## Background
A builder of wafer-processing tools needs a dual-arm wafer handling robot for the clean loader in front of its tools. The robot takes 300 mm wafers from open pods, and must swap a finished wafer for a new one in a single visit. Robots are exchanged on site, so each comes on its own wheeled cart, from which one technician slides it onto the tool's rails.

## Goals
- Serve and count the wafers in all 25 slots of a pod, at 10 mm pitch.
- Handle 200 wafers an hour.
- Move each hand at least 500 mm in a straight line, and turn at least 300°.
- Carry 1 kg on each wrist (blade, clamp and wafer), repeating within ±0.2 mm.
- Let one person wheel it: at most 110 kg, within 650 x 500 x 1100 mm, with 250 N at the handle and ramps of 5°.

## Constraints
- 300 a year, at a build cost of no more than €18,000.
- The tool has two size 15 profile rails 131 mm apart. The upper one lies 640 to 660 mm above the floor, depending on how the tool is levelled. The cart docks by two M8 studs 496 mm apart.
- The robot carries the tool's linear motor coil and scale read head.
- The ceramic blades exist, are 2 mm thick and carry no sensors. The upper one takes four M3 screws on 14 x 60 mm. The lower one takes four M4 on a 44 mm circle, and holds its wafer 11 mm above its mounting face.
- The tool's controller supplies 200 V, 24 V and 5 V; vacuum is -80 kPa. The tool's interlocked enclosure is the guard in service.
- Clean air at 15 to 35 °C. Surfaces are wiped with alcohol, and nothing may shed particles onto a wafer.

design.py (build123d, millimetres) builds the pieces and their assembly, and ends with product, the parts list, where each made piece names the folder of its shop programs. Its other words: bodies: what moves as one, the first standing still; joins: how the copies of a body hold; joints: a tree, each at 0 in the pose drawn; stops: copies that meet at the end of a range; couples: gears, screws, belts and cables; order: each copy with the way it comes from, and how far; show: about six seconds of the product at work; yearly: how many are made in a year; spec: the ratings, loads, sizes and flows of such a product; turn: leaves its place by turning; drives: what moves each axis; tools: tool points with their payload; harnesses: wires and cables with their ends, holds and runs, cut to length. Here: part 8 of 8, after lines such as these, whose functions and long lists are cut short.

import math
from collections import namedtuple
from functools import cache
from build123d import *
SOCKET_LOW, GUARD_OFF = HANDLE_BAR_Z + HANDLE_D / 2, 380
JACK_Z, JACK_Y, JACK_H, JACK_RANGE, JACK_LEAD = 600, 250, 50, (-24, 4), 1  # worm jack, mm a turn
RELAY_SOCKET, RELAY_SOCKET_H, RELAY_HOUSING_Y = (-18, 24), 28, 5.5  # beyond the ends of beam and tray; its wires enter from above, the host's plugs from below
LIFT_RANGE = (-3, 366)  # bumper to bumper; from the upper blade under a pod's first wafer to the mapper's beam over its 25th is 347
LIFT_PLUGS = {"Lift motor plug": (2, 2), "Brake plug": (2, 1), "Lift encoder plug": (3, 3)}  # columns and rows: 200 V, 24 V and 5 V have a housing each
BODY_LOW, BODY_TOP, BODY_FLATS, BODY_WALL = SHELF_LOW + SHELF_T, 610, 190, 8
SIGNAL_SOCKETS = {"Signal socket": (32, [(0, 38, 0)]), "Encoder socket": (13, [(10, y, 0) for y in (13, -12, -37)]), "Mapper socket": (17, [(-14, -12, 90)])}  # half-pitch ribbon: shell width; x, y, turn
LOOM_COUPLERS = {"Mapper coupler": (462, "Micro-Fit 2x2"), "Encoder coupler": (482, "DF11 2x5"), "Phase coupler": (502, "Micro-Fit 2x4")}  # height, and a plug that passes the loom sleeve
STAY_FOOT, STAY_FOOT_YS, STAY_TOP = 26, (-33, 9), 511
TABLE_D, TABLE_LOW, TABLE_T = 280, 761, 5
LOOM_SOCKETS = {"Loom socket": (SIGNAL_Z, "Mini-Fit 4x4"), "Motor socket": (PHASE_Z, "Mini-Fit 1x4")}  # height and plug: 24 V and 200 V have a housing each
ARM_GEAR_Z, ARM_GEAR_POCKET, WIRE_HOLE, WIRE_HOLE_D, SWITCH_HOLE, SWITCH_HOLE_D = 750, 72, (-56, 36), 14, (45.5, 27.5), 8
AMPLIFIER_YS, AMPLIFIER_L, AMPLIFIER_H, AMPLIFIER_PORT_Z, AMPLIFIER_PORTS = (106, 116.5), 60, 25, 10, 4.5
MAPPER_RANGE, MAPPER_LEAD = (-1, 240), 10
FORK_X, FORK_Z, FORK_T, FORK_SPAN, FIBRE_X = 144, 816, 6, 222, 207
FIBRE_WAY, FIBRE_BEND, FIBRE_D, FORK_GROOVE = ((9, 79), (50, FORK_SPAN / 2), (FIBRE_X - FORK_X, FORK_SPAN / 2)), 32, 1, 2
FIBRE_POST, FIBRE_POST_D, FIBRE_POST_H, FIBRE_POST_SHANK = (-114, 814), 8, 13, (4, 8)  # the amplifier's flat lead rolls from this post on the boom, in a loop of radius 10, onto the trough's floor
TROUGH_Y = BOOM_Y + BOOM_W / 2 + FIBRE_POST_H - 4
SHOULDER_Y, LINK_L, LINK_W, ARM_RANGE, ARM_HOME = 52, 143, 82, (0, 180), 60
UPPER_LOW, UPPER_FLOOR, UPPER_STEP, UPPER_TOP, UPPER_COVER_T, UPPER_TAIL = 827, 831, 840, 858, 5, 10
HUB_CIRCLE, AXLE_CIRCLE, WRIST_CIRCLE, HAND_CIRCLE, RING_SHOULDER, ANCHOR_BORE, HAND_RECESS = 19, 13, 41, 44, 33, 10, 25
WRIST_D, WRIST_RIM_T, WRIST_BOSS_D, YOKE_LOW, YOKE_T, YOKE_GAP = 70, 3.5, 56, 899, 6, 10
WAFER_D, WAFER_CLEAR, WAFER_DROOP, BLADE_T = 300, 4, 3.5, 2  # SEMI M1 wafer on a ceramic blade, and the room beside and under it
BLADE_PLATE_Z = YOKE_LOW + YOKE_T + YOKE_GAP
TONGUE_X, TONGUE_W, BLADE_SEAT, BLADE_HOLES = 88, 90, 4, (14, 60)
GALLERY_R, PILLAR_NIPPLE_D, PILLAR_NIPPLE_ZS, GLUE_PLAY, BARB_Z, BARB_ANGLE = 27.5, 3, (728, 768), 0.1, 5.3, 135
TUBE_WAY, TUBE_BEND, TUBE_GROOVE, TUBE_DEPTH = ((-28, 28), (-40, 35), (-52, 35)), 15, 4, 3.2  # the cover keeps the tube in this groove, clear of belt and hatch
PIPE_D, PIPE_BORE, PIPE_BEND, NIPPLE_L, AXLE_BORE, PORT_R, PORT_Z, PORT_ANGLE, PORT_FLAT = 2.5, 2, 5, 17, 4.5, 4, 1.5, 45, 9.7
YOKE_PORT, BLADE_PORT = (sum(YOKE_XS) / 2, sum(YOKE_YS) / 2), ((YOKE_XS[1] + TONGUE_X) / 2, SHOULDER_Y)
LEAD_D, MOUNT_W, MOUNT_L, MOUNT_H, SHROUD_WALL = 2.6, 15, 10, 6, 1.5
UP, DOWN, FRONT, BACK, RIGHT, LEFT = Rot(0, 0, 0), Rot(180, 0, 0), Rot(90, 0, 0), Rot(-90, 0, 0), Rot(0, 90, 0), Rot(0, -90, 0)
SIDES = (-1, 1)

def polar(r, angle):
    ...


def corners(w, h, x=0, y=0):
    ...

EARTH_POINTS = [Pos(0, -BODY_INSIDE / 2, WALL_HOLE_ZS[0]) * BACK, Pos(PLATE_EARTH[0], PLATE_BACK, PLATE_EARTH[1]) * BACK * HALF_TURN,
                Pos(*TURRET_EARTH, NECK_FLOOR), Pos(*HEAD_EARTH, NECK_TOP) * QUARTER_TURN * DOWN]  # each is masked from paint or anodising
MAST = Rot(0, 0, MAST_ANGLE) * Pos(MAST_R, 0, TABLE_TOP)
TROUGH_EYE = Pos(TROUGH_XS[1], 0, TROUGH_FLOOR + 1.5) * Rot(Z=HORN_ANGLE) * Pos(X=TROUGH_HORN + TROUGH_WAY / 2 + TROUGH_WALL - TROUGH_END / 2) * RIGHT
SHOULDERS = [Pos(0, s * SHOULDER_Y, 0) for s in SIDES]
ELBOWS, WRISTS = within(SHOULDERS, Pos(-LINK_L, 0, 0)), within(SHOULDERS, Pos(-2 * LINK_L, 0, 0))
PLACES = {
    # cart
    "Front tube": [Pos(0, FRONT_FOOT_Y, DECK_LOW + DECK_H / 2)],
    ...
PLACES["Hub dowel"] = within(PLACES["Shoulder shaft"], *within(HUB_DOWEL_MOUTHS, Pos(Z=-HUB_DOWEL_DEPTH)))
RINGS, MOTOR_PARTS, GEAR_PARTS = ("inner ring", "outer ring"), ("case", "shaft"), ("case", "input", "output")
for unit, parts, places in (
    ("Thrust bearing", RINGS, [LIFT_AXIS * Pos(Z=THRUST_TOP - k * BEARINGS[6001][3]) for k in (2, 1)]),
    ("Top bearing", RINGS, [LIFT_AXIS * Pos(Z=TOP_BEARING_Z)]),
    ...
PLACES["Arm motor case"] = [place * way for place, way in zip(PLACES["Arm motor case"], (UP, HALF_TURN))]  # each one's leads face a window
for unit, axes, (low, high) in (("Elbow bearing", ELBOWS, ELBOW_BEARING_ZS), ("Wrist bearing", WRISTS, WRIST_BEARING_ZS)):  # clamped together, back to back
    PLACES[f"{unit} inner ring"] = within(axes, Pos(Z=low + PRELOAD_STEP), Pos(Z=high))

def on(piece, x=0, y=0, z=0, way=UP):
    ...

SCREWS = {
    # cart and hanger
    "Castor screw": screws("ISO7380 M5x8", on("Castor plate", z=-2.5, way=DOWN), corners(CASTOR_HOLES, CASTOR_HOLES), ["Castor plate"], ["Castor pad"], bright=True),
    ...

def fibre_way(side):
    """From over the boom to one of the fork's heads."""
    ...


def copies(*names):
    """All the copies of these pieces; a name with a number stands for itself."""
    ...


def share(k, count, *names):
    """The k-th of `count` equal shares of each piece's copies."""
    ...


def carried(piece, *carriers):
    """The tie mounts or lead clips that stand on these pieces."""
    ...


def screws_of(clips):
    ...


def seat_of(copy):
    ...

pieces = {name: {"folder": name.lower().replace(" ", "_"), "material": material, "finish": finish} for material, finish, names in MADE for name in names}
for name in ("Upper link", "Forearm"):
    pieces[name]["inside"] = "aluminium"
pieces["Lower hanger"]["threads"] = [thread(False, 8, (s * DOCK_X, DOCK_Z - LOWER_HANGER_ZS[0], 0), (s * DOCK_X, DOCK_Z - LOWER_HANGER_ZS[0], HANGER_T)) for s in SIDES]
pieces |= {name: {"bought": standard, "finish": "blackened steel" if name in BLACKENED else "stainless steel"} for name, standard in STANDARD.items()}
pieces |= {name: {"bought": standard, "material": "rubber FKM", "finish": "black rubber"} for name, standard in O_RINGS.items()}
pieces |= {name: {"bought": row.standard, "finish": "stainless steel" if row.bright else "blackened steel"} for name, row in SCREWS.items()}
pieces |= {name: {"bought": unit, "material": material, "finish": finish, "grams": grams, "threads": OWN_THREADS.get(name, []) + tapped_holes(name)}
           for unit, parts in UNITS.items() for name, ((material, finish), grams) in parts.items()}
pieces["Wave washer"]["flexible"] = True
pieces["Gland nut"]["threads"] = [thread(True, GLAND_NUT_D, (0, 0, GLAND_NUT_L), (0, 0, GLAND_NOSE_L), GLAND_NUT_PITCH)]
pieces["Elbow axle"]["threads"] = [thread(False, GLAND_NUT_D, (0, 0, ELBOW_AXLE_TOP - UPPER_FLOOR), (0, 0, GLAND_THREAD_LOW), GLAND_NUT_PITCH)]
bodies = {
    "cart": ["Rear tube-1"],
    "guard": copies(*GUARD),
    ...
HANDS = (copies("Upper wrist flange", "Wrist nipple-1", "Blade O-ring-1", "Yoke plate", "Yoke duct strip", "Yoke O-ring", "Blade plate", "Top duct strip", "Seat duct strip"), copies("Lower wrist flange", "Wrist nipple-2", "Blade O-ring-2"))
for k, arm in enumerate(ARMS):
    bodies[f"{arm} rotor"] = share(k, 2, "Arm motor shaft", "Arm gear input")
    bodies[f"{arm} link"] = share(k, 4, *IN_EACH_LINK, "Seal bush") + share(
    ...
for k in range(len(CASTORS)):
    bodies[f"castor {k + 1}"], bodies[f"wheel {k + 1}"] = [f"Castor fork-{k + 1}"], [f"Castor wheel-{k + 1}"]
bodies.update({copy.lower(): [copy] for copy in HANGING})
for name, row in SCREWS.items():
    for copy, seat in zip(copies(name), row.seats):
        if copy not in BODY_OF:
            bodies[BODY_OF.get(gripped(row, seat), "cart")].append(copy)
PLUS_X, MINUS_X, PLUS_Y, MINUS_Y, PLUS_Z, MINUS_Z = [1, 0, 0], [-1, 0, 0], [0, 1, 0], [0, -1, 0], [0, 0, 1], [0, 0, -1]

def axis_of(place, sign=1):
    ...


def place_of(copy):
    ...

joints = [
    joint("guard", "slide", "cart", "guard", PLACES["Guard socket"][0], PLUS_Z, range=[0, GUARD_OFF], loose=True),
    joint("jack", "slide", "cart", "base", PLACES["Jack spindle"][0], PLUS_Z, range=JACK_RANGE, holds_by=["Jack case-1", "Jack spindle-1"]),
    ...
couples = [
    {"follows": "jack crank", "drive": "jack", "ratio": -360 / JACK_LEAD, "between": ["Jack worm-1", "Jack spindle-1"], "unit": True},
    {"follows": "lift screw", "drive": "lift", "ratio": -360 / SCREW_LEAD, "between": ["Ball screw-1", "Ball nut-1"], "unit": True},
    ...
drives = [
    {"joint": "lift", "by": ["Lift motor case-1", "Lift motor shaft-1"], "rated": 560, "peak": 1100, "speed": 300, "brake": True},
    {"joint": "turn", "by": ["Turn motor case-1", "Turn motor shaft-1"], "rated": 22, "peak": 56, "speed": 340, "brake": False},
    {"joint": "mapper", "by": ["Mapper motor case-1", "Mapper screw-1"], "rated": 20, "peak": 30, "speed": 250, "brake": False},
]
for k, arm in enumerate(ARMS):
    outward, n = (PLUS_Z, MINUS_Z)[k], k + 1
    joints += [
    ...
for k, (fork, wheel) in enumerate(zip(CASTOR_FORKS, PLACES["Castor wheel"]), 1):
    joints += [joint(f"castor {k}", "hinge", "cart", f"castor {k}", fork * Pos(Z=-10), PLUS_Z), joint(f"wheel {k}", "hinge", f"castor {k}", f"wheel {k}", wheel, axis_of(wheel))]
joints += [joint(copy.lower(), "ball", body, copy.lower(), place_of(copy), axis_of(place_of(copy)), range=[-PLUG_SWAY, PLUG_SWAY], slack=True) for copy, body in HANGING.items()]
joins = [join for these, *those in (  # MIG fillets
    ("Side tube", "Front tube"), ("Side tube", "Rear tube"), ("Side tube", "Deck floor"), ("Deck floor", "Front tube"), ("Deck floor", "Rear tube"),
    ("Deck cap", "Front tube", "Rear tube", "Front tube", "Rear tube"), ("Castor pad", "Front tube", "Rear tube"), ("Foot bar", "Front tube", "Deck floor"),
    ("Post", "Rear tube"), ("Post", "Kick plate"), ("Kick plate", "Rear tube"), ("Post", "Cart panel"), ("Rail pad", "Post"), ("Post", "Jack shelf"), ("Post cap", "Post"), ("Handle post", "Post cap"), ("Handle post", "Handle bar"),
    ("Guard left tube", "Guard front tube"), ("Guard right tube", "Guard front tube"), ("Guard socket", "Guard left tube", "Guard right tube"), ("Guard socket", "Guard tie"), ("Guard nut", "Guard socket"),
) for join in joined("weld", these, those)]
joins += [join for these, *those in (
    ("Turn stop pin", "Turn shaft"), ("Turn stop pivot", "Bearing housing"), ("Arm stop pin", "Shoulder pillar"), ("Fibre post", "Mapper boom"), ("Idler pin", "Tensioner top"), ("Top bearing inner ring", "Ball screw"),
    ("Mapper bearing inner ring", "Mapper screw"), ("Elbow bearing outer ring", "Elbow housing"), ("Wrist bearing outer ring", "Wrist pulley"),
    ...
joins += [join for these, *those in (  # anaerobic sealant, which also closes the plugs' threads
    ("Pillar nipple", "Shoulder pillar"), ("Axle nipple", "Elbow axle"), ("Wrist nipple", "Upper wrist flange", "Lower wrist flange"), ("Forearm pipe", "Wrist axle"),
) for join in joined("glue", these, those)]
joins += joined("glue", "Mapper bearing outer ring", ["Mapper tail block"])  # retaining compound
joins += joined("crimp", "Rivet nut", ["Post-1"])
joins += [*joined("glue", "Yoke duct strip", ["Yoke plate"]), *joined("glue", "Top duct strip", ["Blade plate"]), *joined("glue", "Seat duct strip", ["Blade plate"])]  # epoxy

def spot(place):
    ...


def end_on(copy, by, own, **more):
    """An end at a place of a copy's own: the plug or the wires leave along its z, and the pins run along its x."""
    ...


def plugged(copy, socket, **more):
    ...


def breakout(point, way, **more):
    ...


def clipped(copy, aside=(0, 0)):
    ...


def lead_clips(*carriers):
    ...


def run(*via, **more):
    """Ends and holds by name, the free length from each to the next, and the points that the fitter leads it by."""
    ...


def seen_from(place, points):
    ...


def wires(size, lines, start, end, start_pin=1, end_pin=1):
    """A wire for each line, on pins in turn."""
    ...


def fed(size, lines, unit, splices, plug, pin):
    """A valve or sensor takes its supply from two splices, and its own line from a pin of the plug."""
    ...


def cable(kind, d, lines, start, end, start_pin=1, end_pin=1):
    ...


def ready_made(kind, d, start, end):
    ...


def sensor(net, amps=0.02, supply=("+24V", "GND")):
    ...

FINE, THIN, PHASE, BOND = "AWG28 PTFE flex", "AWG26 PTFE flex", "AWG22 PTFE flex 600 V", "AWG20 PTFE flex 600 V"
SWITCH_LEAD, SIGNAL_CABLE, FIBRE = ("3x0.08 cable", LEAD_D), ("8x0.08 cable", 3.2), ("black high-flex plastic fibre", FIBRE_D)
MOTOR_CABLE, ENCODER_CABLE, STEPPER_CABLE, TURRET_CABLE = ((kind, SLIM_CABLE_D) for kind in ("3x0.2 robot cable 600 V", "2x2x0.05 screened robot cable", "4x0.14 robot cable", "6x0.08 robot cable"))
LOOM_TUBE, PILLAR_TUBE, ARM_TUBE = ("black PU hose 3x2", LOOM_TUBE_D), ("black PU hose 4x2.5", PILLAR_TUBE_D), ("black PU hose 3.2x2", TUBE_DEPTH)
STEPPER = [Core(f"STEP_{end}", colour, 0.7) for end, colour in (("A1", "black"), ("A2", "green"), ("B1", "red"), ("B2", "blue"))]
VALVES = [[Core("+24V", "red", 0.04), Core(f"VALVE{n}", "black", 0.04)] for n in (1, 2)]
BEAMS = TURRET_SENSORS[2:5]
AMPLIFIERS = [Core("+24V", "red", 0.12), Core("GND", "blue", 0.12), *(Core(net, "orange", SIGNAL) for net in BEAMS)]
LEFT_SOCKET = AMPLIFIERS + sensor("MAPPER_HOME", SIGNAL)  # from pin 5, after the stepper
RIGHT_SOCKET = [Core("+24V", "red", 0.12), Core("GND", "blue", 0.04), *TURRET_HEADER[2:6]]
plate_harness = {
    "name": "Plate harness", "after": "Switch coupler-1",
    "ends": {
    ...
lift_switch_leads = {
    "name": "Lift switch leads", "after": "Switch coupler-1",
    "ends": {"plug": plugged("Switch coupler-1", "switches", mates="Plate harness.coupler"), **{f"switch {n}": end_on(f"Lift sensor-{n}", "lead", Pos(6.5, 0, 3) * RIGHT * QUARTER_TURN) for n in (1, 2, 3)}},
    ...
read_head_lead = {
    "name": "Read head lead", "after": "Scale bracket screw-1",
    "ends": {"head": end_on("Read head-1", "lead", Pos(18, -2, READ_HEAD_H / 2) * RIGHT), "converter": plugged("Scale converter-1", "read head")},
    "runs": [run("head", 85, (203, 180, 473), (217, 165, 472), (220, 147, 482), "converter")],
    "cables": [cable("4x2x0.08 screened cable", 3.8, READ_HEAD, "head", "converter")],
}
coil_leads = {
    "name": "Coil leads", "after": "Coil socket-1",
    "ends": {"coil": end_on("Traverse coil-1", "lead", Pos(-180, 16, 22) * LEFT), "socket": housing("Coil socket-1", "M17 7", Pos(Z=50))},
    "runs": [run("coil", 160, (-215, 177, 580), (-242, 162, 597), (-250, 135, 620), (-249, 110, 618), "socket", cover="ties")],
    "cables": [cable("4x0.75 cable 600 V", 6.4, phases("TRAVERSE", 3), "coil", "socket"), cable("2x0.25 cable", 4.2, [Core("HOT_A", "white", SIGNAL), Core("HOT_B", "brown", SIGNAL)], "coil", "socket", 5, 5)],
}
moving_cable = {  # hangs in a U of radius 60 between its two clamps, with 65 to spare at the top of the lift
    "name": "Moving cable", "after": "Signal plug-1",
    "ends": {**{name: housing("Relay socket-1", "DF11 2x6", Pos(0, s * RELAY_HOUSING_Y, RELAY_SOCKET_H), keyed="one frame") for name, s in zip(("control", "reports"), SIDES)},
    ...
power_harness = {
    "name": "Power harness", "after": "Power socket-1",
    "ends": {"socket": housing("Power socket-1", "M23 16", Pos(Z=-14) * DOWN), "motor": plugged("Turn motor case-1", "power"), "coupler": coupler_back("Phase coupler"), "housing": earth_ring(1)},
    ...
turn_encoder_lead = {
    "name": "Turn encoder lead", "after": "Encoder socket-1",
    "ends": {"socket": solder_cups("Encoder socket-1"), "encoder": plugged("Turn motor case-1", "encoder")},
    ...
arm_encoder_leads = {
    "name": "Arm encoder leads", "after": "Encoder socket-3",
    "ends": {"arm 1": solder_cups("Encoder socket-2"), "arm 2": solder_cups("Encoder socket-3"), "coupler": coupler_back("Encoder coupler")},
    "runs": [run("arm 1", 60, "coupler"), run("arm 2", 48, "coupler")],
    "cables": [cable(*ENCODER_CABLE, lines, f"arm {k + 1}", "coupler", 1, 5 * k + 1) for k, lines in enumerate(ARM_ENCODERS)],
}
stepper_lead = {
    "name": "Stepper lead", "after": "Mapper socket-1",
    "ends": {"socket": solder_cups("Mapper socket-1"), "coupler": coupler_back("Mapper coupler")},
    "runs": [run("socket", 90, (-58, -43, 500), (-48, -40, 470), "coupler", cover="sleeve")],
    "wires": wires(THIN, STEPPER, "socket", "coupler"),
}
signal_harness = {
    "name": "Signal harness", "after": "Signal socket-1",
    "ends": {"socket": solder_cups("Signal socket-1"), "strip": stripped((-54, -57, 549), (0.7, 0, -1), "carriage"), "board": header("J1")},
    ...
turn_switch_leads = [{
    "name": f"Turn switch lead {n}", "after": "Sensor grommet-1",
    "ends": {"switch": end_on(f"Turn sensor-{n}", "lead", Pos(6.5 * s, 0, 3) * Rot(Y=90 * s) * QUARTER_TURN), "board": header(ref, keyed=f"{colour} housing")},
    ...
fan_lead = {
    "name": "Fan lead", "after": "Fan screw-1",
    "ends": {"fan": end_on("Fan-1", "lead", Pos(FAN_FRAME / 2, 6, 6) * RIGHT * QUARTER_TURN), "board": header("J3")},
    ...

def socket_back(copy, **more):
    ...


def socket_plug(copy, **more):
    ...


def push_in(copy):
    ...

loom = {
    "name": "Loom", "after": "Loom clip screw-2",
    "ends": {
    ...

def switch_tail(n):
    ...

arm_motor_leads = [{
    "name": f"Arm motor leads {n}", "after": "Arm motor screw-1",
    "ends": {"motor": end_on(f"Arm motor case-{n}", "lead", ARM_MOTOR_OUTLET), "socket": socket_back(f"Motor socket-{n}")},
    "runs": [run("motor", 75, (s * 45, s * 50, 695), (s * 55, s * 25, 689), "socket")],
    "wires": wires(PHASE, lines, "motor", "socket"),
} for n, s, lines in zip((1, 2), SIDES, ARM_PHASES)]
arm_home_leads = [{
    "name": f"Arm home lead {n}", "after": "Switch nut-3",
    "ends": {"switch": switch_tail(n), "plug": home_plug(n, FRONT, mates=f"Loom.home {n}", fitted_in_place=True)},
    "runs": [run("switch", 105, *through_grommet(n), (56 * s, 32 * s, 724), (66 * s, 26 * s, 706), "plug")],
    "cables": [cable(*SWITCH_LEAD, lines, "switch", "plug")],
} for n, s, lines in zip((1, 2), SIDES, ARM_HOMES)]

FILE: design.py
grip_harness = {
    "name": "Grip harness", "after": "Turret head screw-1",
    "ends": {"socket": socket_back("Loom socket-2"), "fork": breakout((44, 30, 692), (-1, 0.2, 0.4), by="splice", body="turret"),
             **{f"valve {n}": plugged(f"Grip valve-{n}", "coil", keyed="numbered sleeves") for n in (1, 2)}, **{f"switch {n}": plugged(f"Vacuum switch-{n}", "lead", keyed="numbered sleeves") for n in (1, 2)}},
    "runs": [run("socket", 40, (56, 20, 678), "fork", cover="sleeve"), run("fork", 40, (34, 42, 692), "valve 1"), run("fork", 45, (38, 38, 695), (48, 49, 689), "valve 2"),
             run("fork", 35, (34, 24, 690), "switch 1"), run("fork", 45, (37, 24, 694), (45, 17, 686), "switch 2")],
    "wires": [*wires(THIN, RIGHT_SOCKET[:2], "socket", "fork"),
              *(wire for n in (1, 2) for wire in fed(THIN, VALVES[n - 1], f"valve {n}", "fork", "socket", 2 + n) + fed(THIN, sensor(f"HOLD{n}"), f"switch {n}", "fork", "socket", 4 + n))],
}
table_harness = {
    "name": "Table harness", "after": "Switch nut-3",
    "ends": {"plug": socket_plug("Loom socket-1", mates="Loom.left", fitted_in_place=True), "stepper": plugged("Mapper motor case-1", "power"), "mapper home": switch_tail(3),
             "splices": breakout((-62, 104, 773), (-0.7, -0.7, -0.15), by="splice", body="turret"), "amplifier 1": plugged("Fibre amplifier-1", "lead", fitted_in_place=True),
             **{f"amplifier {n}": plugged(f"Fibre amplifier-{n}", "lead", keyed="numbered sleeves") for n in (2, 3)}},
    "holds": {"nose": clipped("Table clip-1"), "pillar": clipped("Table clip-2"), "hole": clipped("Table clip-3"), **dict(zip(("tail", "fence", "bed"), lead_clips("Mapper tail block", "Turntable"))),
              "grommet": breakout((*WIRE_HOLE, TABLE_LOW), PLUS_Z), "post": {"by": "Fibre post-1", "at": [FIBRE_POST[0], TROUGH_Y, FIBRE_POST[1]], "along": PLUS_X, "row": PLUS_Y},
              "trough": {"by": "Fibre trough-1", "at": spot(PLACES["Fibre trough"][0] * TROUGH_EYE), "along": axis_of(TROUGH_EYE), "row": axis_of(TROUGH_EYE * BACK)}},
    "runs": [
        run("stepper", 90, (178, 44, 778), (148, 35, 770), "nose", 81, "pillar", cover="sleeve"), run("pillar", 138, (0, 97, 769), (-50, 96, 769), "hole", 52, (-62, 48, 778), "grommet", cover="ties"),
        run("amplifier 1", 56, (-86, 3, 819), "post", cover="sleeve"),
        run("post", 190, *((x - 125, TROUGH_Y, z + 804) for x, z in (polar(10, angle) for angle in range(90, 271, 30))), (0, TROUGH_Y, 794), "trough", cover="bonded"),  # 10 or more to spare at each end of the stroke
        run("trough", 65, (40, 28, 791), (55, 38, 776), "bed", 42, (60, 72, 769), "pillar", cover="sleeve"),
        *(run(f"amplifier {n}", length, "splices") for n, length in ((2, 32), (3, 35))), run("splices", 34, "hole"),
        run("mapper home", 54, (-190, 35, 780), (-178, 32, 777), "tail", 56, (-140, 21, 768), (-128, 21, 768), "fence", 72, (-88, 42, 772), (-66, 38, 778), "grommet"),
        run("grommet", 106, (-59, 43, 715), (-59, 42, 686), "plug"),
    ],
    "wires": [*wires(THIN, AMPLIFIERS[:2], "plug", "splices", 5), *(wire for n, net in enumerate(BEAMS, 1) for wire in fed(FINE, sensor(net, 0.04), f"amplifier {n}", "splices", "plug", 6 + n))],
    "cables": [cable(*STEPPER_CABLE, STEPPER, "plug", "stepper"), cable(*SWITCH_LEAD, LEFT_SOCKET[5:], "mapper home", "plug", 1, 10)],
}


def fibre_port(n, s):
    """A fibre is threaded bare, cut to length, and clamped in the amplifier in an adapter sleeve."""
    return end_on(f"Fibre amplifier-{n}", "fitting", Pos(AMPLIFIER_L / 2, 0, AMPLIFIER_PORT_Z + s * AMPLIFIER_PORTS / 2) * RIGHT, fitted_in_place=True)


def in_the_fork(s, *distances):
    way = fibre_way(s)
    return seen_from(PLACES["Mapper fork"][0] * Pos(Z=FORK_T - FORK_GROOVE / 2), [way @ (mm / way.length) for mm in distances])


def bedded(s, distance):
    """A fibre is bedded in its groove with silicone."""
    way = fibre_way(s)
    return breakout(*in_the_fork(s, distance), way % (distance / way.length), by="glue", on="Mapper fork-1")


mapper_fibres = {
    "name": "Mapper fibres", "after": "Amplifier screw-1",
    "ends": {**{f"head {n}": end_on(f"Fibre head-{n}", "lead", Pos(Z=(FORK_T - FORK_GROOVE) / 2) * LEFT) for n in (1, 2)}, **{f"port {n}": fibre_port(1, s) for n, s in enumerate(SIDES, 1)}},
    "holds": {**dict(zip(("rear clip", "front clip"), lead_clips("Mapper boom"))), **{f"{name} {n}": bedded(s, mm) for n, s in enumerate(SIDES, 1) for name, mm in (("inlet", 32), ("bar", 72))}},
    "runs": [*(run(f"port {n}", length, "rear clip") for n, length in ((1, 49), (2, 50))), run("rear clip", 22, "front clip", cover="shrink"),
             *(run("front clip", 81.5, *in_the_fork(s, 0, 16), f"inlet {n}", 40.2, *in_the_fork(s, 45, 58), f"bar {n}", round(fibre_way(s).length - 72), *in_the_fork(s, *range(82, 140, 10)), f"head {n}")
               for n, s in enumerate(SIDES, 1))],
    "cables": [ready_made(*FIBRE, f"head {n}", f"port {n}") for n in (1, 2)],
}
wafer_fibres = [{  # the four fill one clip; the sensor head has room for a radius of 18, and such fibre is rated for 4
    "name": f"Wafer fibre {n}", "after": "Amplifier screw-1",
    "ends": {"tip": end_on(f"Sensor tip-{n}", "lead", Pos(Z=-8) * DOWN), "port": fibre_port((n + 3) // 2, SIDES[n % 2])},
    "holds": {"mast": breakout(spot(MAST * Pos(0.4, n - 2.5, 85)), PLUS_Z, by="tape", on="Sensor mast-1"),
              "table": clipped(carried("Lead clip", "Turntable")[2], polar((LEAD_D - FIBRE_D) / 2, 90 * n))},
    "runs": [run("tip", length, *seen_from(place, [(1, 0, -20), (13, 0, -34)]), (126, 175, 918), (146, 171, 907), spot(MAST * Pos(-1, 0, 120)), "mast",
                 120, *seen_from(MAST, [(0, 0, 36), (-10, 0, 12)]), "table", 102, (95, 108, 772), (66, 104, 775), "port")],
    "cables": [ready_made(*FIBRE, "tip", "port")],
} for n, (place, length) in enumerate(zip(PLACES["Sensor tip"], (150, 145, 140, 145)), 1)]
pillar_tubes = [{
    "name": f"Pillar tube {n}", "after": "Turret head screw-1",
    "ends": {"manifold": push_in(f"Manifold fitting-{n}"), "pillar": end_on(f"Pillar nipple-{n}", "fitting", DOWN)},
    "runs": [run("manifold", length, *way, "pillar")],
    "cables": [ready_made(*PILLAR_TUBE, "manifold", "pillar")],
} for n, length, way in ((1, 100, [(23, -25, 662), (4, -25, 692)]), (2, 148, [(50, -30, 652), (36, -38, 662), (24, -24, 678), (20, -2, 686), (8, 21, 702)]))]
arm_tubes = [{
    "name": f"Arm tube {n}", "after": f"Elbow axle screw-{4 * n}",
    "ends": {"shoulder": end_on(f"Barb elbow-{n}", "fitting", Pos(9, 0, BARB_Z) * RIGHT, after=f"Barb elbow-{n}"), "elbow": end_on(f"Axle nipple-{n}", "fitting", Pos(Z=NIPPLE_L))},
    "holds": {"groove": {"by": f"Upper link-{n}", "at": spot(shoulder * Pos(-34, 31.5, UPPER_TOP - TUBE_DEPTH / 2)), "along": [-0.864, 0.504, 0], "after": f"Barb elbow-{n}"}},
    "runs": [run("shoulder", 38, "groove", 115, *seen_from(shoulder, [(-52, 35, 856), (-84, 34, 848), (-108, 26, 835)]), "elbow")],
    "cables": [ready_made(*ARM_TUBE, "shoulder", "elbow")],
} for n, shoulder in enumerate(SHOULDERS, 1)]
harnesses = [plate_harness, lift_switch_leads, read_head_lead, coil_leads, moving_cable, *turn_switch_leads, power_harness, signal_harness, turn_encoder_lead, arm_encoder_leads, stepper_lead, fan_lead,
             loom, *arm_motor_leads, *pillar_tubes, mapper_fibres, *wafer_fibres, grip_harness, *arm_home_leads, table_harness, *arm_tubes]


def put(way, travel, *names):
    return {"put": copies(*names), "from": way, "travel": travel}


def first(*names):
    return {"put": copies(*names)}


def each(way, travel, *names):
    return [put(way, travel, copy) for copy in copies(*names)]


def along_own(travel, *names):
    """Each copy comes along its own z."""
    return [put(axis_of(place), travel, copy) for name in names for copy, place in zip(copies(name), PLACES[name])]


def by_hand_hole(copy, place):
    """A copy comes in through the hand hole, and across to its place on the fixed loom stay."""
    _, y, z = place.position
    return {"put": [copy], "path": [[36, 0, 0], [0, -y, STAY_TOP - 20 - z], [110, 0, 0]]}

def drive(*names):
    """Screws go in along their own axes."""
    steps = {}
    for copy in copies(*names):
        name = copy.rpartition("-")[0]
        steps.setdefault((name, *axis_of(seat_of(copy))), put(axis_of(seat_of(copy)), SCREWS[name].length + SCREWS[name].sunk + 1))["put"].append(copy)
    return list(steps.values())


def group(name, *steps):
    return {"group": name, "steps": list(steps)}


def bearing(unit, *numbers):
    return [f"{unit} bearing {ring}-{n}" for n in numbers for ring in RINGS]


def earthing(n):
    return [*each(axis_of(EARTH_POINTS[n - 1]), 10, f"Earth washer-{n}", f"Earth terminal-{n}"), *drive(f"Earth screw-{n}")]


def fixed(*clips):
    """Each tie mount or clip is put on its face and screwed down."""
    return [*(put(axis_of(place_of(copy)), 12, copy) for copy in copies(*clips)), *drive(*screws_of(copies(*clips)))]


def flanged(name, pulley, flange, k, *more):
    lower, upper = share(k, 2, flange)
    return group(name, first(pulley), put(MINUS_Z, 5, lower), put(PLUS_Z, 5, upper), *more)


def looped(belt):
    """An endless belt is laid round its flanged pulley on the bench, and goes into its link with it."""
    return {"put": [belt], "in_place": "wound"}


cart_steps = [
    first("Rear tube"), put(MINUS_Y, 40, "Side tube"), put(MINUS_Y, 40, "Front tube"), *along_own(20, "Deck cap"),
    put(MINUS_Z, 20, "Deck floor"), put(MINUS_Z, 20, "Castor pad"), put(MINUS_Z, 20, "Foot bar"),
    put(PLUS_Z, 40, "Post"), put(PLUS_Y, 70, "Jack shelf"), put(MINUS_Y, 40, "Kick plate"), put(MINUS_Y, 60, "Cart panel"), put(MINUS_Y, 20, "Rail pad"), put(PLUS_Z, 20, "Post cap"),
    group("handle", first("Handle bar"), put(MINUS_X, 30, "Handle post-1"), put(PLUS_X, 30, "Handle post-2")), put(PLUS_Z, 30, "@handle"),
    *[put(MINUS_Z, 20, *share(k, 4, "Castor plate", "Castor fork", "Castor wheel")) for k in range(4)],
    *[{"put": [copy], "path": [[0, 0, -8.3], [2 * x, 2 * y, 0], [0, 0, -60]]} for copy, (x, y) in zip(copies("Castor screw"), 4 * corners(20, -20))],
    put(MINUS_Z, 70, "Rubber foot"), put(PLUS_Z, 30, "Foot washer"), put(PLUS_Z, 30, "Foot nut"), put(PLUS_Z, 60, "Long nut"),
    group("jack", first("Jack case", "Jack worm", "Jack spindle"), put(PLUS_Z, 25, "Jack lug")), put(PLUS_Y, 90, "@jack"), {"put": copies("Jack screw"), "path": [[0, 0, 45], [0, 70, 0]]}, {"put": ["Crank sleeve-1"], "path": [[-25, 0, 0], [0, 40, 0]]},
    put(MINUS_X, 20, "Rivet nut"), put(MINUS_X, 200, "Crank shaft"), *drive("Sleeve set screw"), put(MINUS_X, 40, "Crank bearing case", "Crank bearing insert"), *drive("Crank bearing screw"),
    put(MINUS_Y, 30, "Hanger rail"), *drive("Hanger rail screw"), *each(PLUS_Z, 290, "Hanger block"),
    put(MINUS_Y, 30, "Hanger upright"), *drive("Hanger block screw"), put(MINUS_Y, 30, "Upper hanger", "Lower hanger"), *drive("Upper hanger screw", "Lower hanger screw", "Lug screw"),
    put(MINUS_Y, 30, "Traverse rail"), *drive("Traverse rail screw"), put(MINUS_X, 150, *share(0, 2, "Traverse block")), put(PLUS_X, 150, *share(1, 2, "Traverse block")),
    put(MINUS_Y, 30, "Rail clamp"), *drive("Rail clamp screw"),
    *[step for n in (1, 2) for step in (group(f"stud {n}", first(f"Docking stud-{n}"), put(MINUS_Y, 40, f"Docking nut-{n}")), put(PLUS_Y, 40, f"@stud {n}"))],
    *each(MINUS_Y, 40, "Lower beam", "Upper beam"),
    *drive("Traverse block screw"), put(MINUS_Y, 60, "Left stop", "Right stop"), *drive("Stop screw"), *fixed(*carried("Tie mount", "Upper beam")),
]
lift_steps = [
    group("lift screw", first("Ball screw", "Ball nut"), put(MINUS_Z, 110, "Nut bracket"), *drive("Ball nut screw"), put(PLUS_Z, 20, "Bearing keeper"), put(PLUS_Z, 15, *bearing("Top", 1)),
          {"put": ["Circlip-1"], "in_place": "opened"}, put(PLUS_Z, 20, "Head block"), *drive("Keeper screw"), put(MINUS_Z, 15, "Bumper-3")),
    flanged("screw pulley", "Screw pulley", "Pulley flange", 0),
    group("thrust unit", first("Thrust block"), put(PLUS_Z, 25, *bearing("Thrust", 1)), put(PLUS_Z, 15, *bearing("Thrust", 2)), put(PLUS_Z, 15, "Thrust retainer"), *drive("Retainer screw"), put(PLUS_Z, 15, "Bumper-1", "Bumper-2"),
          put(PLUS_Z, 60, "@lift screw"), put(MINUS_Z, 30, "Thrust spacer"), put(MINUS_Z, 25, "Thrust nut"), put(PLUS_X, 15, "Pulley key-1"), put(MINUS_Z, 20, "@screw pulley"),
          put(MINUS_Z, 5, "End washer-1"), *drive("Shaft end screw-1", "Screw pulley set screw")),
    group("lift motor", first("Motor bracket"), put(PLUS_Z, 35, "Lift motor case", "Lift motor shaft"), *drive("Lift motor screw"), put(PLUS_X, 15, "Pulley key-2"), put(MINUS_Z, 20, "Motor pulley"),
          put(MINUS_Z, 5, "End washer-2"), *drive("Shaft end screw-2", "Motor pulley set screw")),
    group("carriage", first("Carriage"), put(MINUS_Y, 30, "Left gusset", "Right gusset"), *drive("Gusset screw"), put(PLUS_Y, 30, "Stop lug", "Lift dog"), *drive("Stop lug screw", "Dog screw")),
    group("scale unit", first("Scale bracket"), put(PLUS_X, 20, "Scale converter"), put(MINUS_Y, 12, *carried("Tie mount", "Scale converter")), *drive("Converter screw")),
    group("lift", first("Back plate"), *fixed(*carried("Tie mount", "Back plate")),
          put(PLUS_Y, 40, "Traverse coil"), *drive("Coil screw"), put(MINUS_Y, 30, "Rail riser"), put(MINUS_Y, 30, "Lift rail"), *drive("Lift rail screw"), *each(PLUS_Z, 620, "Lift block"),
          put(MINUS_Y, 15, "Head dowel", "Thrust dowel"), put(MINUS_Y, 70, "@thrust unit"), *drive("Thrust block screw", "Head block screw"), put(PLUS_Y, 50, "@lift motor"), *drive("Motor bracket screw"),
          {"put": ["Lift belt-1"], "in_place": "wound"}, put(PLUS_Y, 60, "Belt guard"), *drive("Belt guard screw"), put(MINUS_Y, 30, "Lift sensor"), *drive("Lift sensor screw"),
          put(MINUS_Y, 60, "@carriage"), *drive("Lift block screw", "Nut bracket screw"), put(PLUS_Z, 20, "Shelf"), *drive("Shelf screw"),
          put(PLUS_Y, 40, "Read head bracket"), *drive("Read head bracket screw"), put(PLUS_Z, 20, "Read head"), *drive("Read head screw"),
          put(PLUS_Y, 40, "Cable tray"), *drive("Tray screw"), put(PLUS_Y, 40, "Relay bracket"), *drive("Relay bracket screw"), put(MINUS_Y, 30, "@scale unit"), *drive("Scale bracket screw"),
          put(MINUS_Y, 20, "Patch spacer"), put(MINUS_Y, 30, "Patch bracket"), *drive("Patch screw"),
          put(MINUS_Y, 20, "Scale plug"), *drive("Scale plug screw"), *earthing(2), *each(MINUS_X, 120, *reversed(copies(*LIFT_PLUGS, "Harness plug")), "Scale lead plug"), put(PLUS_X, 60, "Switch coupler"),
          put(PLUS_Y, 30, "Harness clamp"), *drive("Harness clamp screw"), *fixed("Loom clip-1", *carried("Lead clip", "Back plate")), put(PLUS_Z, 20, "Coil socket"), *drive("Coil socket screw")),
    put(MINUS_Y, 400, "@lift"), *drive("Beam bolt"), put(MINUS_Y, 50, "Screw cover"), *drive("Screw cover screw"), put(MINUS_Y, 20, "Plug plate"), *drive("Plug plate screw"),
    *[group(f"clamp {k + 1}", first(bracket), *each(PLUS_Y, 60, *share(k, 2, "Cable clamp", "Cable clamp back")), *drive(*share(k, 2, "Cable clamp screw")))
      for k, bracket in enumerate(("Fixed cable bracket", "Moving cable bracket"))],  # both are shut on the moving cable's marks, on the bench
    *each(MINUS_X, 80, "@clamp 1", "@clamp 2"), *drive("Fixed bracket screw", "Moving bracket screw"),
    {"put": ["Relay socket-1"], "path": [[0, 0, 15], [-60, 0, 0]]}, {"put": copies("Relay socket screw"), "path": [[0, 0, RELAY_SOCKET_H + 5], [-60, 0, 0]]}, put(MINUS_X, 120, "Signal plug"), *fixed("Cable clip-1", "Cable clip-2"),
]
body_steps = [
    flanged("turn pulley", "Turn pulley", "Pulley flange", 1),
    group("turn motor", first("Turn motor bracket"), put(MINUS_Z, 35, "Turn motor case", "Turn motor shaft"), put(PLUS_Z, 40, "Nut bar"), *drive("Turn motor screw"),
          put(PLUS_Z, 35, "Turn motor pulley"), *drive("Turn motor set screw")),
    group("turn shaft", first("Turn shaft"), put(PLUS_Z, 25, "Turn stop pin"), put(MINUS_Z, 25, "Turn vane"), *drive("Vane screw")),
    group("turn stop", first("Turn stop post"), put(MINUS_Z, 15, *copies("Bumper")[3:])),
    group("turn drive", first("Bearing housing"), put(PLUS_Z, 80, "@turn stop"), put(PLUS_X, 35, "Turn stop pivot"), *fixed(*carried("Tie mount", "Bearing housing")),
          put(PLUS_Z, 70, "Turn sensor"), *drive("Turn sensor screw"), put(PLUS_Z, 80, "Sensor grommet"), *fixed(*carried("Lead clip", "Bearing housing")),
          put(MINUS_Z, 40, "Turn gear case", "Turn gear input", "Turn gear output"), *drive("Turn gear screw"), put(MINUS_Z, 20, "@turn pulley"), *drive("Turn pulley set screw"),
          put(MINUS_Z, 50, "@turn motor"), *drive("Turn bracket screw"), {"put": ["Turn belt-1"], "in_place": "wound"},
          put(PLUS_Z, 120, "Loom sleeve"), put(PLUS_Z, 60, "@turn shaft"), put(PLUS_Z, 30, "Main bearing shim"), put(PLUS_Z, 40, *bearing("Main", 1)), *drive("Main bearing screw", "Turn shaft screw")),
    group("board", first("Board carrier"), put(PLUS_X, 15, "Board standoff"), put(MINUS_X, 15, "Relay board"), *drive("Board screw")),
    group("body", first("Housing"), *along_own(20, "Signal panel", "Power panel"), *drive("Panel screw"), {"put": ["@turn drive"], "path": [[0, 0, 55.5], [0, -20, 0], [0, 0, 130]]}, *drive("Ring screw"),
          *earthing(1), *along_own(20, "Power socket", *SIGNAL_SOCKETS), *drive("Power socket screw", *(f"{name} screw" for name in SIGNAL_SOCKETS)), *fixed("Cable clip-3")),
    *fixed(*carried("Tie mount", "Shelf")), put(PLUS_Z, 20, "Fan", "Body dowel"), *drive("Fan screw"), put(PLUS_Z, 20, "Fixed loom stay"), *drive("Fixed stay screw"), *along_own(10, "Vacuum fitting")[:2],
    {"put": ["@body"], "path": [[0, 0, STAY_TOP - BODY_LOW + 5], [0, -220, 0]]},
    put(PLUS_Z, 20, "Body washer"), *drive("Body bolt"), put(PLUS_Z, 130, "Turret"), *drive("Turret screw"), *earthing(3),
    group("manifold", first("Manifold"), *drive("Manifold plug"), put(MINUS_Y, 10, "Manifold fitting", "Vacuum fitting-3")), put(PLUS_Z, 110, "@manifold"), *drive("Manifold screw"),
    put(PLUS_Z, 100, "Grip valve", "Vacuum switch"), *drive("Valve screw"),
    *[group(f"pillar {n}", first(f"Shoulder pillar-{n}"), put(MINUS_Z, 10, f"Pillar nipple-{n}"), *drive(f"Pillar plug-{n}"), along_own(10, "Arm stop pin")[n - 1],
            *each(PLUS_Z, 50, f"Shaft seal-{2 * n - 1}", f"Lantern ring-{n}", f"Shaft seal-{2 * n}"))
      for n in (1, 2)],
    *[group(f"shoulder shaft {k + 1}", first(f"Shoulder shaft-{k + 1}"), put(PLUS_Z, 10, *share(k, 2, "Hub dowel"))) for k in range(2)],
    group("turret head", first("Turret head"), put(MINUS_Z, 15, "Turret dowel"), *earthing(4), put(MINUS_Z, 30, "Loom bracket"), *drive("Loom bracket screw"), *along_own(15, *LOOM_SOCKETS), *drive("Loom socket screw"),
          put(MINUS_Z, 90, "Turning loom stay"), *drive("Turning stay screw"), put(MINUS_Y, 30, "Loom clip-3"), *drive("Loom clip screw-3"),
          *[put(MINUS_Z, 120, *share(k, 2, "Arm gear case", "Arm gear input", "Arm gear output")) for k in range(2)], *drive("Arm gear screw"),
          *[put(MINUS_Z, 100, *share(k, 2, "Arm motor case", "Arm motor shaft")) for k in range(2)], *drive("Arm motor screw"),
          *each(PLUS_Z, 20, "@shoulder shaft 1", "@shoulder shaft 2"), *drive("Shoulder shaft screw"), *each(PLUS_Z, 100, "@pillar 1", "@pillar 2"), *drive("Pillar screw"),
          *[put(PLUS_Z, 55, *bearing("Shoulder", n)) for n in (1, 3)], put(PLUS_Z, 50, "Shoulder spacer"), put(PLUS_Z, 50, "Preload ring"), put(PLUS_Z, 40, "Wave washer"),
          *[put(PLUS_Z, 40, *bearing("Shoulder", n)) for n in (2, 4)], put(PLUS_Z, 15, "Table dowel")),
    put(PLUS_Z, 120, "@turret head"), *drive("Turret head screw"),
    *[by_hand_hole(f"{name}-1", PLACES[name][0]) for name in LOOM_COUPLERS], by_hand_hole("Loom clip-2", PLACES["Loom clip"][1]),
    *[by_hand_hole(copy, seat_of(copy)) for copy in copies("Coupler screw", "Loom clip screw-2")],  # with a ball-end key
    put(PLUS_X, 40, "@board"), *drive("Carrier screw"),
]
mapper_steps = [
    group("slider", first("Mapper slider"), put(PLUS_Z, 10, "Boom dowel")),
    group("mapper drive", first("Mapper motor bracket"), put(PLUS_X, 330, "Mapper motor case", "Mapper screw", "Mapper nut"), *drive("Mapper motor screw"), put(MINUS_X, 50, "@slider"),
          put(MINUS_X, 10, *bearing("Mapper", 1)), put(MINUS_X, 60, "Mapper tail block")),
    group("mapper", first("Mapper bed"), put(PLUS_Z, 20, "Mapper rail"), *drive("Mapper rail screw"), {"put": ["Mapper block-1"], "path": [[290, 0, 0], [0, 0, 20]]}),
    group("sensor mast", first("Sensor mast"), put(PLUS_Z, 20, "Sensor head"), *drive("Sensor head screw"),
          put(MINUS_Y, 20, "Sensor comb"), *drive("Comb screw"), put(MINUS_Y, 15, "Sensor tip")),
    group("boom", first("Mapper boom"), put(PLUS_Y, 12, "Fibre post")),
    group("turntable", first("Turntable"), put(PLUS_Z, 20, "@mapper"), *drive("Mapper bed screw"), put(PLUS_Z, 40, "@mapper drive"), *drive("Slider screw", "Tail block screw", "Mapper bracket screw"),
          put(PLUS_Z, 40, "Trough spacer"), put(PLUS_Z, 20, "Fibre trough"), *drive("Trough screw"),
          put(PLUS_Z, 20, "Fence post"), *drive("Fence post screw"), put(PLUS_Z, 60, "Fence"), *drive("Fence screw"), put(PLUS_Z, 60, "Target bracket"), *drive("Target screw"),
          put(PLUS_Z, 30, "@boom"), *drive("Boom screw"), put(PLUS_Z, 20, "Mapper fork"), *drive("Fork screw"), put(PLUS_Z, 10, "Fibre head"), *drive("Fibre head screw"),
          put(PLUS_Z, 60, "@sensor mast"), *drive("Mast screw"), put(PLUS_Z, 60, "Fibre amplifier", "Table grommet", "Switch grommet"), *drive("Amplifier screw"),
          *fixed(*carried("Lead clip", "Turntable", "Mapper boom")[2:]), *along_own(10, "Mast cover"), *drive("Mast cover screw"), put(PLUS_Y, 10, "Sensor head cover"), *drive("Sensor cover screw")),
    put(PLUS_Z, 120, "@turntable"), *drive("Turntable screw"), *along_own(15, "Home switch"), *along_own(10, "Switch nut"),
    *fixed("Table clip", *carried("Lead clip", "Mapper tail block", "Turntable")[:3]), put(PLUS_Z, 60, "Mapper shield"), *drive("Shield screw"),
]


def tensioner_steps(k):
    """The tensioner of the k-th link."""
    tensioner, top, pin, hub, roller = share(k, 4, "Tensioner", "Tensioner top", "Idler pin", "Idler hub", "Idler roller")
    return [group(f"tensioner {k + 1}", first(tensioner), put(PLUS_Z, 20, hub, roller), put(PLUS_Z, 10, top), *drive(*share(k, 4, "Tensioner top screw")), put(PLUS_Z, 25, pin)),
            put(PLUS_Z, 40, f"@tensioner {k + 1}"), *drive(*share(k, 4, "Belt jack screw", "Tensioner screw"))]


def arm_steps(k):
    def down(travel, *names):
        return put(PLUS_Z, travel, *share(k, 2, *names))

    def fasten(*names):
        return drive(*share(k, 2, *names))

    low, high, n = 2 * k + 1, 2 * k + 2, k + 1
    return [
        group(f"axle {n}", first(f"Elbow axle-{n}"), *each(PLUS_Z, 15, f"Seal bush-{n}", f"Swivel O-ring-{n}", f"Gland nut-{n}"), along_own(8, "Axle nipple")[k]),
        flanged(f"shoulder pulley {n}", f"Shoulder pulley-{n}", "Shoulder flange", k, looped(f"Arm belt-{n}")), flanged(f"anchor pulley {n}", f"Anchor pulley-{n}", "Anchor flange", k, looped(f"Arm belt-{n + 2}")),
        group(f"link {n}", first(f"Upper link-{n}"), down(20, "Bridge dowel"), put(PLUS_Z, 40, f"@axle {n}"), *fasten("Elbow axle screw")), put(PLUS_Z, 60, f"@link {n}"),
        down(35, "Shoulder sleeve"), put(PLUS_Z, 35, f"@shoulder pulley {n}"), *fasten("Shoulder pulley screw"),
        group(f"elbow {n}", first(f"Elbow housing-{n}"), put(MINUS_Z, 12, *bearing("Elbow", low)), put(MINUS_Z, 25, f"Elbow shaft-{n}"), down(12, "Elbow spacer"), put(PLUS_Z, 12, *bearing("Elbow", high))),
        put(PLUS_Z, 60, f"@elbow {n}"), *tensioner_steps(k), *fasten("Elbow housing screw"), down(20, "Drive bridge"), down(20, "Barb elbow"), *fasten("Bridge hub screw", "Bridge foot screw"),
        down(40, "Upper link cover"), *fasten("Upper cover screw"), down(10, "Shoulder cap", "Hatch lid"), *fasten("Shoulder cap screw", "Lid screw"),
        group(f"wrist {n}", first(f"Wrist pulley-{n}"), put(MINUS_Z, 12, *bearing("Wrist", low)), put(MINUS_Z, 25, f"Wrist axle-{n}"), down(16, "Wrist spacer"),
              put(PLUS_Z, 16, *bearing("Wrist", high)), *each(PLUS_Z, 12, f"Seal bush-{n + 2}", f"Swivel O-ring-{n + 2}"), down(10, "Wrist cap"), *fasten("Wrist cap screw"),
              put([*polar(1, -PORT_ANGLE), 0], 30, f"Forearm pipe-{n}")),
        down(40, "Forearm"), *fasten("Elbow hub screw"), put(PLUS_Z, 25, f"@anchor pulley {n}"), put(MINUS_X, 25, f"Anchor set screw-{n}"), put(PLUS_Z, 30, f"@wrist {n}"), *fasten("Wrist axle screw"),
        *tensioner_steps(k + 2), down(15, "Forearm cover"), *fasten("Forearm cover screw"),
    ]


last_steps = [
    *[group(f"hand {n}", first(flange), put(MINUS_Z, 5, nipple)) for n, (flange, nipple, *_) in enumerate(HANDS, 1)],
    *each(PLUS_Z, 15, "@hand 1", "@hand 2"), *drive("Wrist flange screw"),
    group("yoke", first("Yoke plate"), put(PLUS_Z, 15, "Yoke duct strip")), *each(PLUS_Z, 15, "Yoke O-ring-1", "@yoke"), *drive("Yoke screw"),
    group("blade plate", first("Blade plate"), put(PLUS_Z, 3, "Top duct strip"), put(MINUS_Z, 3, "Seat duct strip")), *each(PLUS_Z, 15, "Yoke O-ring-2", "@blade plate"), *drive("Blade plate screw"),
    put(PLUS_Z, 10, "Blade O-ring"),
    group("guard", first("Guard tie"), put(MINUS_X, 30, "Guard socket-1"), put(PLUS_X, 30, "Guard socket-2"), *along_own(15, "Guard nut"), put(MINUS_Y, 50, "Guard left tube", "Guard right tube"), put(MINUS_Y, 50, "Guard front tube")),
    put(PLUS_Z, 80, "@guard"),
]

# Each arm's two rigid passages; the tube in the upper link joins them
BLADE_PORTS = [PLACES["Blade plate"][0] * Pos(*BLADE_PORT, BLADE_SEAT - 1), WRISTS[1] * Pos(Z=YOKE_LOW - 1)]
GRIP_PASSAGES = [*zip(on("Pillar nipple", z=1), on("Barb elbow", 8, 0, BARB_Z)), *zip(on("Axle nipple", z=NIPPLE_L - 1), BLADE_PORTS)]
PAYLOAD = 1  # kg on each wrist: blade, clamp and wafer
BLADE_MOUNTS = {"Blade plate-1": [TONGUE_X - 2 * LINK_L, 0, BLADE_PLATE_Z + BLADE_SEAT], "Lower wrist flange-1": [-2 * LINK_L, SHOULDER_Y, YOKE_LOW]}

product = {
    "name": "Dual-arm wafer handling robot on its exchange cart",
    "yearly": 300,
    "pieces": pieces,
    "bodies": bodies,
    "joins": joins,
    "joints": joints,
    "couples": couples,
    "drives": drives,
    "stops": [
        {"joint": "jack", "at": JACK_RANGE[0], "between": ["Jack lug-1", "Jack case-1"]},
        {"joint": "jack", "at": JACK_RANGE[1], "between": ["Jack lug-1", "Cart panel-1"]},
        {"joint": "lift", "at": LIFT_RANGE[0], "between": ["Nut bracket-1", "Bumper-1"]},
        {"joint": "lift", "at": LIFT_RANGE[1], "between": ["Stop lug-1", "Bumper-3"]},
        {"joint": "mapper", "at": MAPPER_RANGE[0], "between": ["Mapper slider-1", "Mapper bed-1"]},
        {"joint": "mapper", "at": MAPPER_RANGE[1], "between": ["Mapper slider-1", "Mapper motor bracket-1"]},
    ],
    "tools": [{"on": copy, "at": at, "payload_kg": PAYLOAD} for copy, at in BLADE_MOUNTS.items()],
    "harnesses": harnesses,
    "order": cart_steps + lift_steps + body_steps + mapper_steps + arm_steps(1) + arm_steps(0) + last_steps,
    "show": [
        {"move": {"guard": GUARD_OFF}, "seconds": 0.5},
        {"move": {"upper arm": ARM_HOME, "lower arm": ARM_HOME, "lift": 361}, "seconds": 1.3},
        {"move": {"turn": -90}, "seconds": 0.6},
        {"move": {"mapper": 230}, "seconds": 1},
        {"move": {"lift": 114}, "seconds": 0.9},
        {"move": {"mapper": 0}, "seconds": 1},
        {"move": {"lift": 14}, "seconds": 0.4},
        {"move": {"upper arm": 170}, "seconds": 0.6},
        {"move": {"lift": 21}, "seconds": 0.2},
        {"move": {"upper arm": ARM_HOME, "lower arm": 170}, "seconds": 0.7},
        {"move": {"lower arm": ARM_HOME}, "seconds": 0.5},
    ],
    "spec": {"size": [584, 454, 976], "grams": 92000, "wafer": WAFER_D, "volts": 200, "watts": 570, "range_c": [15, 35],
             "mates": [["Lower wrist flange-1", f"PCD {HAND_CIRCLE}"]],
             "loads": [{"on": copy, "newtons": 10 * PAYLOAD, "way": MINUS_Z, "at": at} for copy, at in BLADE_MOUNTS.items()],
             "flows": [{"of": "air", "bar": -0.8, "in": list(start.position), "out": list(end.position), "bore": PIPE_BORE} for start, end in GRIP_PASSAGES]},
}
